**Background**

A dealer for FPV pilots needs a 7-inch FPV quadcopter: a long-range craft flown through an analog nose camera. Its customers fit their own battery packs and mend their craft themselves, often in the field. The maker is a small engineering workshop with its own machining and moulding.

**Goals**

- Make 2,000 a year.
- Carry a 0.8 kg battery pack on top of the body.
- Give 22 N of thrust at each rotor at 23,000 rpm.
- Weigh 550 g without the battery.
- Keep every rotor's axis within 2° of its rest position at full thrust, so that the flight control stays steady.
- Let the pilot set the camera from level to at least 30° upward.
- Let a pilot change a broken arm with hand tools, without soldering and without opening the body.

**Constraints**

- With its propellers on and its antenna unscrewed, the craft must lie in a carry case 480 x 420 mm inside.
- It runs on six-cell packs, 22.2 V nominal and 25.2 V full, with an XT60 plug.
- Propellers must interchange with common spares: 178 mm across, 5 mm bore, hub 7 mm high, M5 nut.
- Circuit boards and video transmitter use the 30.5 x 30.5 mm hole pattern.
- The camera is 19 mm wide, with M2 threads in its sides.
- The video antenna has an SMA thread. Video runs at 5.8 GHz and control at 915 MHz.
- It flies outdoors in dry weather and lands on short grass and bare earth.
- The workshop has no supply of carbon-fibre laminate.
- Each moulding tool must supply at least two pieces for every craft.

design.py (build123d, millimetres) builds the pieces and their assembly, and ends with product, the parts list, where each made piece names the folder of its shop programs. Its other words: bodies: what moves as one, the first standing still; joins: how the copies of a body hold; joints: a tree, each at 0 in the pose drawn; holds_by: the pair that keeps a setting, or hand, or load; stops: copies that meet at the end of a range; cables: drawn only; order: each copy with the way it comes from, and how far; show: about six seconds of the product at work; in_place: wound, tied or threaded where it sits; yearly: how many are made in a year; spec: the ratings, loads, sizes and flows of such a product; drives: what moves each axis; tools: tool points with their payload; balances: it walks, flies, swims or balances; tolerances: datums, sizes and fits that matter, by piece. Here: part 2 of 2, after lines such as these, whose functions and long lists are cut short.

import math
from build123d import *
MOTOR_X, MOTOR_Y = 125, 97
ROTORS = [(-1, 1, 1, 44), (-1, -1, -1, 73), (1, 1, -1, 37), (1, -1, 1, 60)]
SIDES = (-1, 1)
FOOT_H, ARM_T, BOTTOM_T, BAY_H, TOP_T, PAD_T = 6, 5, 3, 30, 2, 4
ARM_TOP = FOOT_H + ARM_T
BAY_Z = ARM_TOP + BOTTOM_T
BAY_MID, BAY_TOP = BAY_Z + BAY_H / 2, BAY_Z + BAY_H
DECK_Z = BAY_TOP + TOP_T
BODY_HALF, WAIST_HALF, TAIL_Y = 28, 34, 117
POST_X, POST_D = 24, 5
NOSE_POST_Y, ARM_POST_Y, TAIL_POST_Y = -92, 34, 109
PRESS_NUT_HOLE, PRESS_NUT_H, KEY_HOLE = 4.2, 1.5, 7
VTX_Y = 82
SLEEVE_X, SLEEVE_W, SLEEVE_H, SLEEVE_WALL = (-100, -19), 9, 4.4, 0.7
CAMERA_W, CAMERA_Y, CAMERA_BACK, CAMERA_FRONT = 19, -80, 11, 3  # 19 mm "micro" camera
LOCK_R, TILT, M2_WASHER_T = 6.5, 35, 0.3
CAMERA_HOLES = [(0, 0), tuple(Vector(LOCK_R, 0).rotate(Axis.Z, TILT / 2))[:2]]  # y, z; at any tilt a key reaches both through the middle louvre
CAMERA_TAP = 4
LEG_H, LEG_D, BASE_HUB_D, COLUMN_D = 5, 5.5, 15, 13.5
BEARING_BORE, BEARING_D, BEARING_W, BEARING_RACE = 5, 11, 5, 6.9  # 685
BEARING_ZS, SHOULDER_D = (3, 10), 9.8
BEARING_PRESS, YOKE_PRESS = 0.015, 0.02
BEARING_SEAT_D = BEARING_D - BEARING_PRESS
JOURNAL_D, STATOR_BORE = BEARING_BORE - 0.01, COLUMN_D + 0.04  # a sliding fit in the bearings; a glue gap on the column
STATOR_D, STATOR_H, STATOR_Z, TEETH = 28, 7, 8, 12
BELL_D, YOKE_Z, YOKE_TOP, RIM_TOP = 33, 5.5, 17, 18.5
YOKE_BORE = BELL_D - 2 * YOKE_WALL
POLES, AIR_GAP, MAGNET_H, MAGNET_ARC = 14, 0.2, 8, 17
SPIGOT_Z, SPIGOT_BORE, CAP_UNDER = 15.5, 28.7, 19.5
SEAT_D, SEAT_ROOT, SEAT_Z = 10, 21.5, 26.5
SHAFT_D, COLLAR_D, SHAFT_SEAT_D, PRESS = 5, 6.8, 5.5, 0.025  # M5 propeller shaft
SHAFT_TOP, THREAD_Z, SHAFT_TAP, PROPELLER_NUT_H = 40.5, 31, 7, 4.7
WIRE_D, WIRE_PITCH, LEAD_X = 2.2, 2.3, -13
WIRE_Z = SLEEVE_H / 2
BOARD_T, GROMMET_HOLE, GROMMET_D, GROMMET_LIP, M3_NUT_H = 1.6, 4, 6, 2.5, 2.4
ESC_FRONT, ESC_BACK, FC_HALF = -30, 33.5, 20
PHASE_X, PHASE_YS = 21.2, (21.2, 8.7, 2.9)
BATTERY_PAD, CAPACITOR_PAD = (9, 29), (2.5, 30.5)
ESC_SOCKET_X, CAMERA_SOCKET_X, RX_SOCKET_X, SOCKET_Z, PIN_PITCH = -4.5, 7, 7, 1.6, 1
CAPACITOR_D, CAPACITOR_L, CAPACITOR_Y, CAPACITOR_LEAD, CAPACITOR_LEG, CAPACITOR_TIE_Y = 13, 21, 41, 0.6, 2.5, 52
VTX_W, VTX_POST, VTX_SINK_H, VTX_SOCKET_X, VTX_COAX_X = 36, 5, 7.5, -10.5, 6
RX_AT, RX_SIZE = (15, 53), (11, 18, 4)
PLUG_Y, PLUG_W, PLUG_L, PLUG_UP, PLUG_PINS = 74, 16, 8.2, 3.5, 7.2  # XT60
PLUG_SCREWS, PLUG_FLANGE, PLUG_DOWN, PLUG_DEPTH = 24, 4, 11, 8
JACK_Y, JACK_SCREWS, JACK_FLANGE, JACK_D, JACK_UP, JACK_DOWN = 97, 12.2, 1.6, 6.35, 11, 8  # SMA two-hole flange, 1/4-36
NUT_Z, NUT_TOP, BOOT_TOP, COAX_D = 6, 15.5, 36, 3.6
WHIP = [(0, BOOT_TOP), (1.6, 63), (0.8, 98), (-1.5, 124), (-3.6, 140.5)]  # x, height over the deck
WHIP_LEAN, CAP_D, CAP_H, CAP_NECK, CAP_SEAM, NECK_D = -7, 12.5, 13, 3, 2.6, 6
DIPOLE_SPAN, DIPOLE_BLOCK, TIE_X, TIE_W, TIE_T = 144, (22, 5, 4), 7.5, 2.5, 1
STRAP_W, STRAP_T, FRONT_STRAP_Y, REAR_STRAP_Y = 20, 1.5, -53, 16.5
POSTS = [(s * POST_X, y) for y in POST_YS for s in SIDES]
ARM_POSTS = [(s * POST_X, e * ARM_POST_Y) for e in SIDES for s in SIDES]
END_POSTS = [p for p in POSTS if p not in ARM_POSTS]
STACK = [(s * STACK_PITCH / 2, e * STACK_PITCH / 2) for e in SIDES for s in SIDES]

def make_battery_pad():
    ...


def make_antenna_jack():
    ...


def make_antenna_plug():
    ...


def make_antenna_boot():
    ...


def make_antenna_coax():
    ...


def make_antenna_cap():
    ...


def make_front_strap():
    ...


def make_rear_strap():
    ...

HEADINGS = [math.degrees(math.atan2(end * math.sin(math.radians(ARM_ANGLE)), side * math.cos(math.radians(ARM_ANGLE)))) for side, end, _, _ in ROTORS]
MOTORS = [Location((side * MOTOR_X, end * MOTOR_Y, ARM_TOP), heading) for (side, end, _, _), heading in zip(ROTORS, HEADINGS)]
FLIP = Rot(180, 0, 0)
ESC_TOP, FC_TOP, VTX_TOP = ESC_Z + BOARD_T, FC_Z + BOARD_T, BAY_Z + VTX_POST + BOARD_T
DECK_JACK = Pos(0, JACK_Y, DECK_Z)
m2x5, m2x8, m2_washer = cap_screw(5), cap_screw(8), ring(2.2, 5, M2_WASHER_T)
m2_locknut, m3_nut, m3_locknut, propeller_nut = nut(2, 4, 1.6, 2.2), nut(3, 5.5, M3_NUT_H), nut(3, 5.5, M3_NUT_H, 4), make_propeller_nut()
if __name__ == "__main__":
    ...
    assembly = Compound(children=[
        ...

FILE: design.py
        DECK_JACK * make_antenna_jack(),  # Antenna jack-1
        *[DECK_JACK * Pos(s * JACK_SCREWS / 2, 0, JACK_FLANGE) * m2x8 for s in SIDES],  # Jack screw
        *[DECK_JACK * Pos(s * JACK_SCREWS / 2, 0, -TOP_T) * FLIP * m2_locknut for s in SIDES],  # Jack nut
        DECK_JACK * make_antenna_plug(),  # Antenna plug-1
        DECK_JACK * make_antenna_boot(),  # Antenna boot-1
        DECK_JACK * make_antenna_coax(),  # Antenna coax-1
        DECK_JACK * Pos(WHIP[-1][0], 0, WHIP[-1][1]) * Rot(0, WHIP_LEAN, 0) * make_antenna_cap(),  # Antenna cap-1
        Pos(0, 0, DECK_Z) * make_battery_pad(),  # Battery pad-1
        Pos(0, FRONT_STRAP_Y, 0) * make_front_strap(),  # Front strap-1
        Pos(0, REAR_STRAP_Y, 0) * make_rear_strap(),  # Rear strap-1
    ])


# ================================================================ product
def copies(name, count, first=1):
    return [f"{name}-{k}" for k in range(first, first + count)]


def of_motor(name, m, each=1):
    """The copies of a piece that belong to motor m (1 to 4)."""
    return copies(name, each, (m - 1) * each + 1)


def propeller(m):
    spin = ROTORS[m - 1][2]
    return f"Propeller {'CCW' if spin > 0 else 'CW'}-{sum(r[2] == spin for r in ROTORS[:m])}"


def tapped(d, pitch, start, end, male=False):
    return {"male": male, "d": d, "pitch": pitch, "from": list(start), "to": list(end)}


def put(names, way, travel):
    return {"put": names, "from": list(way), "travel": travel}


def cable(d, finish, corners, first_on="frame", bend=3.5):
    """A lead along straights between corners, bent at each with a radius of so many diameters."""
    spots = [Vector(p) for p in corners]
    ways = [(b - a).normalized() for a, b in zip(spots, spots[1:])]
    through = [(first_on, spots[0], ways[0])]
    for corner, before, after in zip(spots[1:], ways, ways[1:]):
        half, radius = math.radians(before.get_angle(after)) / 2, bend * d
        crown = corner + (after - before).normalized() * radius * (1 / math.cos(half) - 1)
        reach = radius * math.tan(half)
        through += [("frame", corner - before * reach, before), ("frame", crown, (before + after).normalized()), ("frame", corner + after * reach, after)]
    through.append(("frame", spots[-1], ways[-1]))
    return {"d": d, "finish": finish, "through": [[body, list(p), list(way)] for body, p, way in through]}


def beside(corners, offset):
    """The same way, shifted to its right in plan."""
    spots = [Vector(p) for p in corners]
    rights = [Vector((b - a).Y, -(b - a).X).normalized() for a, b in zip(spots, spots[1:])]
    return [p + (a + b) * offset / (1 + a.dot(b)) for p, a, b in zip(spots, rights[:1] + rights, rights + rights[-1:])]


ABOVE, BELOW = (0, 0, 1), (0, 0, -1)
MS = (1, 2, 3, 4)
COVER_COPIES = [c for name in ("Front", "Middle", "Rear") for c in copies(f"{name} cover", 2)]
ESC_PIN_Z, FC_PIN_Z = ESC_TOP + SOCKET_Z, FC_TOP + SOCKET_Z
SIGNAL_D, BATTERY_D, CAPACITOR_WIRE_D = 0.9, 4.2, 1.8
VTX_PIN_Z, RX_Z, CUP_Z, BATTERY_Z = VTX_TOP + SOCKET_Z, BAY_Z + RX_SIZE[2] / 2, BAY_TOP - PLUG_DOWN + 2, ESC_TOP + BATTERY_D / 2


def motor_lead(side, end, k):
    """Wire k, from the inside out: through the sleeve, round the standoff and in at the middle cover's window."""
    along = lambda x: (MOTORS[2] * Pos(x, (1 - k) * WIRE_PITCH, WIRE_Z)).position
    run_x, pad_z = 28.3 + k * WIRE_PITCH, ESC_TOP + WIRE_D / 2
    corners = [along(LEAD_X), along(SLEEVE_X[0] - 3), (run_x, 33.5 - k * 1.3, pad_z), (run_x, PHASE_YS[k] + (run_x - PHASE_X) / 2, pad_z), (PHASE_X, PHASE_YS[k], pad_z)]
    return cable(WIRE_D, "black rubber", [(side * x, end * y, z) for x, y, z in corners])


def battery_lead(side, colour, loop_z):
    """About 100 long: along the side of the rear bay, and round behind the XT60 into its far cup. The two loops cross at different heights."""
    (pad_x, pad_y), run_x, cup_x, loop_y = BATTERY_PAD, 19, -(PLUG_PINS + BATTERY_D) / 2, 92.5
    corners = [(pad_x, pad_y, BATTERY_Z), (pad_x, 38, BATTERY_Z), (run_x, 60, loop_z), (run_x, loop_y, loop_z), (-10.5, loop_y, loop_z), (cup_x, PLUG_Y + 0.5, CUP_Z)]
    return cable(BATTERY_D, f"{colour} rubber", [(side * x, y, z) for x, y, z in corners], bend=3.05)


def capacitor_wire(side, colour):
    """20 AWG, arched, so that the board moves freely on its grommets while the capacitor is tied to the floor."""
    (x, pad_y), leg_y = CAPACITOR_PAD, CAPACITOR_Y - CAPACITOR_LEG / 2
    corners = [(pad_y - 1, ESC_TOP + CAPACITOR_WIRE_D / 2), ((pad_y + leg_y) / 2, ESC_TOP + 4.5), (leg_y, BAY_Z + CAPACITOR_D / 2)]
    return cable(CAPACITOR_WIRE_D, f"{colour} rubber", [(side * x, y, z) for y, z in corners], bend=3.05)


def wires(colours):
    """Each wire's finish, and its place across the socket."""
    return [(f"{colour} plastic", (k - (len(colours) - 1) / 2) * PIN_PITCH) for k, colour in enumerate(colours)]


def ribbon(colours, corners, first_on="frame"):
    return [cable(SIGNAL_D, finish, beside(corners, v), first_on) for finish, v in wires(colours)]


def motor_steps(m):
    lower, upper = zip(of_motor("Bearing outer ring", m, 2), of_motor("Bearing inner ring", m, 2))
    return [
        {"group": f"bell {m}", "steps": [{"put": [f"Bell cap-{m}"]}, put([f"Motor shaft-{m}"], BELOW, 30), put([f"Rotor yoke-{m}"], BELOW, 25),
                                         put(of_motor("Magnet", m, POLES), BELOW, 20),  # one by one, each between two teeth of the crown
                                         put([f"Balancing putty-{m}"], BELOW, 10)]},  # once the glue has cured, the bell is balanced to ISO 21940 G6.3 at 23,000 rpm: 0.06 g mm
        {"group": f"motor {m}", "steps": [
            {"put": [f"Motor base-{m}"]}, put(list(upper), ABOVE, 10), put(list(lower), BELOW, 12), put([f"Stator core-{m}", f"Stator winding-{m}"], ABOVE, 20),
            put([f"@bell {m}"], ABOVE, 20), *[put([f"Bell {name}-{m}"], BELOW, 12) for name in ("shim", "O-ring", "washer", "screw")]]},
        {"group": f"arm {m}", "steps": [
            {"put": [f"Arm-{m}"]}, put([f"@motor {m}"], ABOVE, 10), put(of_motor("Motor washer", m, 4), BELOW, 5), put(of_motor("Motor screw", m, 4), BELOW, 15),
            put([f"Lead sleeve-{m}"], ABOVE, 10),  # slid over the three leads, then laid on the arm
            {"put": [f"Outer tape-{m}", f"Inner tape-{m}"], "in_place": "wound"}, put([f"Foot-{m}"], BELOW, 10)]},
    ]


def arm_fixing(m):
    side, end, _, _ = ROTORS[m - 1]
    post = (side * POST_X, end * ARM_POST_Y)
    k = ARM_POSTS.index(post) + 1
    return [put([f"Root screw-{k}"], BELOW, 20), put([f"Standoff-{POSTS.index(post) + 1}"], ABOVE, 30), put([f"Arm screw-{k}"], BELOW, 20)]


def motor_joins(m):
    return [
        [f"Stator core-{m}", f"Motor base-{m}", "glue"], [f"Motor shaft-{m}", f"Bell cap-{m}", "press"],
        [f"Rotor yoke-{m}", f"Bell cap-{m}", "press"], [f"Rotor yoke-{m}", f"Bell cap-{m}", "glue"],  # a light press centres it, retaining compound holds it
        [f"Bell screw-{m}", f"Motor shaft-{m}", "glue"],  # thread locker
        *[[c, f"Rotor yoke-{m}", "glue"] for c in (*of_motor("Magnet", m, POLES), f"Balancing putty-{m}")],
        *[[c, f"Motor base-{m}", "press"] for c in of_motor("Bearing outer ring", m, 2)],
        *[[f"{name}-{m}", f"Arm-{m}", "glue"] for name in ("Foot", "Outer tape", "Inner tape")],
        [f"Outer tape-{m}", f"Lead sleeve-{m}", "glue"], [f"Inner tape-{m}", f"Lead sleeve-{m}", "glue"],
    ]


LAMINATE = {"material": "phenolic laminate", "finish": "#262628 plastic"}
COVER = {"material": "PA6-GF30", "finish": "#3a3a3d plastic"}
ANODISED = {"material": "aluminium 7075-T6", "finish": "#29292c anodised aluminium"}
FRAME_ALLOY = {**ANODISED, "finish": "#262628 anodised aluminium"}
PROPELLER = {"material": "PA6-GF30", "finish": "#47464d plastic"}  # filled nylon bears the blades' pull, and fills their thin edges
STATOR = "2807 brushless motor stator, wound, 12 teeth, bore 13.54 JS7, 1300 rpm/V, 25.2 V 41 A"
CAMERA_UNIT = "analog FPV camera 19 mm with M12 lens, 5 V 0.6 W"
TRANSMITTER = "5.8 GHz video transmitter with heat sink, 7 to 36 V, 6 W"
ANTENNA = "5.8 GHz circular-polarised antenna, SMA, 150 mm"
TIE = {"bought": "cable tie 2.5 x 100", "material": "PA6", "finish": "black plastic", "grams": 0.15, "flexible": True}
BLACK_STEEL = {"finish": "blackened steel"}
PLATED_STEEL = {"material": "steel", "finish": "zinc steel"}

product = {
    "name": "7-inch FPV quadcopter",
    "yearly": 2000,
    "balances": True,
    "pieces": {
        "Bottom plate": {"folder": "bottom_plate", **LAMINATE},
        "Top plate": {"folder": "top_plate", **LAMINATE},
        "Clamp plate": {"folder": "clamp_plate", **FRAME_ALLOY},
        "Arm": {"folder": "arm", **FRAME_ALLOY},
        "Camera cheek": {"folder": "camera_cheek", **LAMINATE},
        "Front cover": {"folder": "front_cover", **COVER},
        "Middle cover": {"folder": "middle_cover", **COVER},
        "Rear cover": {"folder": "rear_cover", **COVER},
        "Battery pad": {"folder": "battery_pad", "material": "foam", "finish": "black rubber"},  # closed-cell sponge rubber, like the feet
        "Foot": {"folder": "foot", "material": "foam", "finish": "black rubber"},
        "Motor base": {"folder": "motor_base", **ANODISED},
        "Bell cap": {"folder": "bell_cap", **ANODISED},
        "Rotor yoke": {"folder": "rotor_yoke", "material": "mild steel S235", "finish": "#353538 paint"},
        "Motor shaft": {"folder": "motor_shaft", "material": "stainless steel 420", "finish": "stainless steel"},
        "Propeller CCW": {"folder": "propeller_ccw", **PROPELLER},
        "Propeller CW": {"folder": "propeller_cw", **PROPELLER},
        "Speed controller": {"folder": "speed_controller", "material": "FR4", "finish": "black plastic"},
        "Flight controller": {"folder": "flight_controller", "material": "FR4", "finish": "black plastic"},
        "Stator core": {"bought": STATOR, "material": "steel", "finish": "#31443a paint", "grams": 10},
        "Stator winding": {"bought": STATOR, "material": "copper", "finish": "#8a3f28 paint", "grams": 9},
        "Magnet": {"bought": "neodymium arc magnet N45SH 4.4 x 8 x 1", "material": "steel", "finish": "nickel", "grams": 0.26},
        "Balancing putty": {"bought": "epoxy balancing compound", "material": "resin", "finish": "#3a62b8 plastic", "grams": 0.01},
        "Bearing outer ring": {"bought": "BEARING 685"},
        "Bearing inner ring": {"bought": "BEARING 685"},
        "Bell shim": {"bought": "shim washer 5 x 7 x 0.3", "material": "brass", "finish": "brass", "grams": 0.05},
        "Bell O-ring": {"bought": "ORING 5x1"},
        "Bell washer": {"bought": "ISO7089 M3"},
        "Bell screw": {"bought": "ISO7380 M3x6"},
        "Propeller nut": {"bought": "low flanged nylon-insert locknut M5, flange 11", **PLATED_STEEL, "grams": 1.6, "threads": [tapped(SHAFT_D, 0.8, (0, 0, 0), (0, 0, PROPELLER_NUT_H))]},
        "Motor washer": {"bought": "ISO7089 M3", **BLACK_STEEL},  # keeps the screw's tip 1.2 from the winding
        # every M3 screw without a locknut goes in with thread locker; "joins" lists it only for the bell screws
        "Motor screw": {"bought": "ISO7380 M3x8", **BLACK_STEEL},
        "Deck screw": {"bought": "ISO7380 M3x8", **BLACK_STEEL},
        "Floor screw": {"bought": "ISO7380 M3x8", **BLACK_STEEL},
        "Transmitter screw": {"bought": "ISO7380 M3x8", **BLACK_STEEL},
        "Arm screw": {"bought": "ISO7380 M3x16", **BLACK_STEEL},
        "Root screw": {"bought": "ISO7380 M3x12", **BLACK_STEEL},
        "Stack screw": {"bought": "ISO7380 M3x25", **BLACK_STEEL},
        "Plug screw": {"bought": "ISO7380 M3x6", **BLACK_STEEL},
        "Camera screw": {"bought": "ISO4762 M2x5", **BLACK_STEEL},  # with a nylon locking patch
        "Camera washer": {"bought": "ISO7089 M2", **BLACK_STEEL},
        "Jack screw": {"bought": "ISO4762 M2x8", "finish": "brass"},
        "Jack nut": {"bought": "ISO10511 M2"},
        "Stack nut": {"bought": "ISO4032 M3"},
        "Stack locknut": {"bought": "ISO10511 M3"},
        "Press nut": {"bought": "knurled broaching nut M3 for a 4.2 hole", **PLATED_STEEL, "grams": 0.3, "threads": [tapped(3, 0.5, (0, 0, PRESS_NUT_H), (0, 0, -PRESS_NUT_H))]},
        "Standoff": {"bought": "knurled round aluminium standoff M3 x 30, 5 across", "material": "aluminium", "finish": "#3c3c3f anodised aluminium", "grams": 1.1,
                     "threads": [tapped(3, 0.5, (0, 0, 0), (0, 0, BAY_H))]},
        "Grommet": {"bought": "silicone board grommet M3 for a 4 mm hole", "material": "silicone", "finish": "#4a90c8 rubber", "grams": 0.15},
        "Camera": {"bought": CAMERA_UNIT, "material": "ABS", "finish": "black plastic", "grams": 8,
                   "threads": [tapped(2, 0.4, (s * CAMERA_W / 2, y, z), (s * (CAMERA_W / 2 - CAMERA_TAP), y, z)) for s in SIDES for y, z in CAMERA_HOLES]},
        "Camera lens": {"bought": CAMERA_UNIT, "material": "glass", "finish": "#5a4034 plastic", "grams": 1},
        "Video transmitter": {"bought": TRANSMITTER, "material": "FR4", "finish": "#1d4d33 plastic", "grams": 9, "threads": [tapped(3, 0.5, (x, y, 0), (x, y, VTX_POST + BOARD_T)) for x, y in STACK]},
        "Transmitter heat sink": {"bought": TRANSMITTER, "material": "aluminium", "finish": "aluminium", "grams": 9},
        "Receiver": {"bought": "915 MHz radio control receiver, sleeved, 5 V 0.5 W", "material": "FR4", "finish": "black plastic", "grams": 1.5},
        "Receiver dipole": {"bought": "915 MHz T dipole antenna", "material": "PVC", "finish": "black plastic", "grams": 3},
        "Cable tie": TIE,
        "Capacitor tie": TIE,
        # each plug is held by friction in its socket, and has no join for it
        **{f"{word}-way plug": {"bought": f"JST SH plug, {pins} contacts", "material": "PA6", "finish": "white plastic", "grams": pins / 50} for word, pins in (("Three", 3), ("Four", 4), ("Eight", 8))},
        "Capacitor": {"bought": "low-ESR electrolytic capacitor 1000 uF 35 V, 13 x 21", "material": "aluminium", "finish": "#1c2340 plastic", "grams": 4},
        "Battery plug": {"bought": "XT60 panel connector, 60 A", "material": "PA6", "finish": "#f0a020 plastic", "grams": 5,
                         "threads": [tapped(3, 0.5, (s * PLUG_SCREWS / 2, 0, 0), (s * PLUG_SCREWS / 2, 0, -PLUG_FLANGE)) for s in SIDES]},
        # its pigtail is listed under "cables", and goes through the deck's hole first
        "Antenna jack": {"bought": "SMA two-hole flange connector with MMCX pigtail", "material": "brass", "finish": "brass", "grams": 4,
                         "threads": [tapped(JACK_D, 25.4 / 36, (0, 0, JACK_UP), (0, 0, JACK_FLANGE + 2), male=True)]},
        "Antenna plug": {"bought": ANTENNA, "material": "brass", "finish": "brass", "grams": 2.5, "threads": [tapped(JACK_D, 25.4 / 36, (0, 0, NUT_Z), (0, 0, JACK_UP))]},
        "Antenna boot": {"bought": ANTENNA, "material": "PVC", "finish": "black plastic", "grams": 1},
        "Antenna coax": {"bought": ANTENNA, "material": "copper", "finish": "#7393e6 plastic", "grams": 4.5},
        "Antenna cap": {"bought": ANTENNA, "material": "PC", "finish": "#55555a plastic", "grams": 2},
        "Front strap": {"bought": "hook-and-loop battery strap 20 x 300", "material": "fabric", "finish": "#38383c fabric", "grams": 5},
        "Rear strap": {"bought": "hook-and-loop battery strap 20 x 300", "material": "fabric", "finish": "#38383c fabric", "grams": 5},
        "Lead sleeve": {"bought": "braided cable sleeving 6 mm", "material": "fabric", "finish": "#2e2e30 fabric", "grams": 0.5},
        "Outer tape": {"bought": "cloth harness tape 13 mm", "material": "fabric", "finish": "#323234 fabric", "grams": 0.2},
        "Inner tape": {"bought": "cloth harness tape 13 mm", "material": "fabric", "finish": "#323234 fabric", "grams": 0.2},
    },
    "bodies": {
        "frame": ["Bottom plate-1"],
        "camera": ["Camera-1", "Camera lens-1", *copies("Camera screw", 4), *copies("Camera washer", 4)],
        **{f"rotor {m}": [*[f"{name}-{m}" for name in ("Motor shaft", "Bell cap", "Rotor yoke", "Balancing putty", "Bell shim", "Bell O-ring", "Bell washer", "Bell screw", "Propeller nut")],
                          propeller(m), *of_motor("Magnet", m, POLES), *of_motor("Bearing inner ring", m, 2)] for m in MS},
    },
    "joins": [
        *[join for m in MS for join in motor_joins(m)],
        *[[c, "Bottom plate-1", "press"] for c in copies("Press nut", 4)],
        *[[c, "Receiver dipole-1", "tie"] for c in copies("Cable tie", 2)], *[[c, "Bottom plate-1", "tie"] for c in copies("Cable tie", 2)],
        ["Capacitor tie-1", "Capacitor-1", "tie"], ["Capacitor tie-1", "Bottom plate-1", "tie"],
        ["Battery pad-1", "Top plate-1", "glue"], ["Receiver-1", "Bottom plate-1", "glue"],
        ["Front strap-1", "Front cover-1", "tie"], ["Rear strap-1", "Middle cover-1", "tie"],
    ],
    "joints": [
        *[{"name": f"M{m}", "type": "hinge", "on": "frame", "moves": f"rotor {m}", "at": [side * MOTOR_X, end * MOTOR_Y, ARM_TOP + BEARING_ZS[1]], "axis": [0, 0, 1]} for m, (side, end, _, _) in zip(MS, ROTORS)],
        {"name": "camera tilt", "type": "hinge", "on": "frame", "moves": "camera", "at": [0, CAMERA_Y, BAY_MID], "axis": [-1, 0, 0], "range": [0, TILT], "holds_by": ["Camera screw-2", "Camera cheek-1"]},  # all four screws are eased to set it, and all four clamp it
    ],
    "stops": [{"joint": "camera tilt", "at": at, "between": ["Camera screw-2", "Camera cheek-1"]} for at in (0, TILT)],
    # 7.35 mN m/A: 16 A lasting, 40.5 A peak; 23,000 rpm at full throttle
    "drives": [{"joint": f"M{m}", "by": [f"Stator core-{m}", f"Rotor yoke-{m}"], "rated": 0.12, "peak": 0.3, "speed": 138000, "brake": False} for m in MS],
    "tools": [{"on": "Battery pad-1", "at": [0, -10, DECK_Z + PAD_T], "payload_kg": 0.8}],  # the largest pack that the straps carry
    # Rails
    #   VBAT  six-cell pack on the XT60, 22.2 V (25.2 full): 12 AWG to the speed controller, capacitor (on 20 AWG) and surge diode across its pads.
    #         A loaded hover takes 14 A. Plug and leads bear 60 A lasting, and the four motors' 162 A peak for a burst of 5 s.
    #         Two shunts of 0.3 milliohm and 6 W share the return, 2 W each at that peak; their signal, 15 mV/A, reads to 215 A.
    #         Like its kind it has no main fuse; pack and firmware are not part of this design
    #   10 V  step-down on the speed controller, 0.1 A: its gate drivers, and 3.3 V for its four processors
    #   5 V   step-down on the flight controller, 0.6 A: camera, receiver, and 3.3 V for processor, sensors and overlay chip
    # Loads
    #   M1 to M4           a bridge each, 40.5 A peak: three 18 AWG wires from the edge pads; speed is read from back-EMF
    #   flight controller  eight-wire lead: VBAT behind a 1 A fuse, two grounds, current signal, four throttle lines
    #   camera             three-wire lead: 5 V, ground, video to the overlay chip
    #   video transmitter  four-wire lead: VBAT 0.3 A, ground, video, settings; coax to the antenna jack, looped so that the deck lifts
    #   receiver           four-wire lead: 5 V, ground, serial pair; coax to the dipole
    #   stop               the radio's arming switch, or loss of the link, stops all four bridges; the XT60 isolates
    "cables": [
        *[motor_lead(side, end, k) for side, end, _, _ in ROTORS for k in range(3)],
        battery_lead(-1, "red", CUP_Z + 1), battery_lead(1, "black", CUP_Z - 4), capacitor_wire(-1, "red"), capacitor_wire(1, "black"),
        *[cable(SIGNAL_D, finish, [(ESC_SOCKET_X + v, y, z) for y, z in ((ESC_FRONT, ESC_PIN_Z), (ESC_FRONT - 6, ESC_PIN_Z), (ESC_FRONT - 6, FC_PIN_Z), (-FC_HALF, FC_PIN_Z))])
          for finish, v in wires(("red", "black", "orange", "black", "white", "white", "white", "white"))],
        *ribbon(("red", "black", "yellow"), [(0, CAMERA_Y + CAMERA_BACK, BAY_MID + 4), (0, -55, BAY_MID + 4), (3, -46, 24), (CAMERA_SOCKET_X, -36, FC_PIN_Z), (CAMERA_SOCKET_X, -FC_HALF, FC_PIN_Z)], "camera"),
        *ribbon(("white", "yellow", "black", "red"), [(-FC_HALF, 0, FC_PIN_Z), (-26.5, 0, FC_PIN_Z), (-26.5, 11, FC_PIN_Z), (-17.5, 24, FC_PIN_Z), (-17.5, 44, VTX_PIN_Z), (VTX_SOCKET_X, 58, VTX_PIN_Z), (VTX_SOCKET_X, VTX_Y - VTX_W / 2, VTX_PIN_Z)]),
        *ribbon(("white", "green", "black", "red"), [(RX_SOCKET_X, FC_HALF, FC_PIN_Z), (RX_SOCKET_X, 24.5, FC_PIN_Z), (RX_AT[0], 29.5, FC_PIN_Z), (RX_AT[0], 35, FC_PIN_Z), (RX_AT[0], 41, RX_Z), (RX_AT[0], RX_AT[1] - RX_SIZE[1] / 2, RX_Z)]),
        cable(1.8, "#b08a60 plastic", [(VTX_COAX_X, JACK_Y, VTX_TOP + 3), (VTX_COAX_X, JACK_Y, 37), (VTX_COAX_X, 110, 37), (-13, 110, 37), (-13, JACK_Y, 31.5), (0, JACK_Y, 31.5), (0, JACK_Y, DECK_Z - JACK_DOWN)]),
        cable(1.2, "black plastic", [(19.3, RX_AT[1] + RX_SIZE[1] / 2, RX_Z), (19.3, 104, RX_Z), (0, 104, RX_Z), (0, TAIL_Y - DIPOLE_BLOCK[1], RX_Z)]),
    ],
    "tolerances": {
        "Motor base": {"general": "ISO 2768-fK", "features": [*[{"at": [BEARING_SEAT_D / 2, 0, z + BEARING_W / 2], "size": "JS6"} for z in BEARING_ZS],
                                                              {"at": [COLUMN_D / 2, 0, STATOR_Z + STATOR_H / 2], "size": "h6"}]},
        "Motor shaft": {"general": "ISO 2768-fK", "features": [{"at": [JOURNAL_D / 2, 0, BEARING_ZS[1]], "size": "h5"}, {"at": [(SHAFT_SEAT_D + PRESS) / 2, 0, SEAT_ROOT], "size": "js5"}]},
        "Bell cap": {"general": "ISO 2768-fK", "features": [{"at": [SHAFT_SEAT_D / 2, 0, SEAT_ROOT], "size": "H6"}, {"at": [(YOKE_BORE + YOKE_PRESS) / 2, 0, YOKE_TOP - 0.5], "size": "js6"}]},
        "Rotor yoke": {"general": "ISO 2768-fK", "features": [{"at": [YOKE_BORE / 2, 0, SPIGOT_Z], "size": "JS6"}]},
    },
    "order": [
        *[step for m in MS for step in motor_steps(m)],
        {"put": ["Bottom plate-1"]},
        put(copies("Press nut", 4), ABOVE, 5), put(copies("Stack screw", 4), BELOW, 30), put(copies("Stack nut", 4), ABOVE, 25),
        # upside down on a flat jig: the first arm and the clamp plate are laid on; the others slide in, and each is screwed before the next comes
        put(["@arm 1"], BELOW, 50), put(["Clamp plate-1"], BELOW, 10), *arm_fixing(1),
        *[step for m in MS[1:] for step in (put([f"@arm {m}"], Vector(1, 0).rotate(Axis.Z, HEADINGS[m - 1]), 50), *arm_fixing(m))],
        put([f"Standoff-{POSTS.index(p) + 1}" for p in END_POSTS], ABOVE, 30), put(copies("Floor screw", 4), BELOW, 20),
        {"group": "speed controller", "steps": [{"put": ["Speed controller-1"]}, put(copies("Grommet", 4), ABOVE, 8)]},
        put(["@speed controller"], ABOVE, 35), put(["Capacitor-1"], ABOVE, 35), {"put": ["Capacitor tie-1"], "in_place": "tied"},
        # motor, battery and capacitor leads are soldered to their pads here, before the flight controller covers them; cables have no step
        {"group": "flight controller", "steps": [{"put": ["Flight controller-1"]}, put(copies("Grommet", 4, 5), ABOVE, 8)]},
        put(["@flight controller"], ABOVE, 30), put(copies("Stack locknut", 4), ABOVE, 20),
        put([*copies("Eight-way plug", 2), "Three-way plug-1"], (0, -1, 0), 5), put(["Four-way plug-1"], (-1, 0, 0), 5), put(["Four-way plug-2"], (0, 1, 0), 5),
        put(["Video transmitter-1", "Transmitter heat sink-1"], ABOVE, 35), put(copies("Transmitter screw", 4), BELOW, 15), put(["Four-way plug-3"], (0, -1, 0), 4),
        put(["Receiver-1", "Receiver dipole-1"], ABOVE, 35), {"put": copies("Cable tie", 2), "in_place": "tied"},
        {"group": "deck", "steps": [{"put": ["Top plate-1"]}, put(["Battery plug-1"], BELOW, 12), put(copies("Plug screw", 2), ABOVE, 10),
                                    put(["Antenna jack-1"], ABOVE, 12), put(copies("Jack screw", 2), ABOVE, 10), put(copies("Jack nut", 2), BELOW, 10)]},
        # with the deck lying upside down beside the open frame, the battery leads are soldered into the XT60's cups and sleeved
        {"group": "camera", "steps": [{"put": ["Camera-1", "Camera lens-1"]}, *[put(names, (side, 0, 0), 10) for k, side in enumerate(SIDES)
                                      for names in ([f"Camera cheek-{k + 1}"], copies("Camera washer", 2, 2 * k + 1), copies("Camera screw", 2, 2 * k + 1))]]},
        put(["@camera"], ABOVE, 35),
        put(COVER_COPIES, ABOVE, 35),  # pushed home, each stands upright on its crush ribs until the deck shuts it in
        # the pigtail is plugged in with the deck 40 above its place; the looped leads let it lift off again and lie beside the craft
        put(["@deck"], ABOVE, 25), put(copies("Deck screw", 8), ABOVE, 15), put(["Battery pad-1"], ABOVE, 10),
        {"put": ["Front strap-1", "Rear strap-1"], "in_place": "threaded"},
        put(["Antenna plug-1", "Antenna boot-1", "Antenna coax-1", "Antenna cap-1"], ABOVE, 15),
        put([propeller(m) for m in MS], ABOVE, 20), put(copies("Propeller nut", 4), ABOVE, 12),
    ],
    "show": [
        {"move": {"camera tilt": 25}, "seconds": 1},
        *[{"move": {f"M{m}": rotor[2] * 360 * n for m, rotor, n in zip(MS, ROTORS, turns)}, "seconds": 1.2, "steady": True}
          for turns in ((1, 1, 1, 1), (4, 4, 4, 4), (8, 6, 6, 8), (12, 9, 10, 11))],
        {"move": {"camera tilt": 0}, "seconds": 0.6},
    ],
    "spec": {
        "grams": 550,
        "volts": 25.2,
        "use": "outdoor",
        "rpm": 23000,
        "loads": [{"on": f"Motor base-{m}", "newtons": 22, "way": [0, 0, 1]} for m in MS],  # full thrust
    },
}
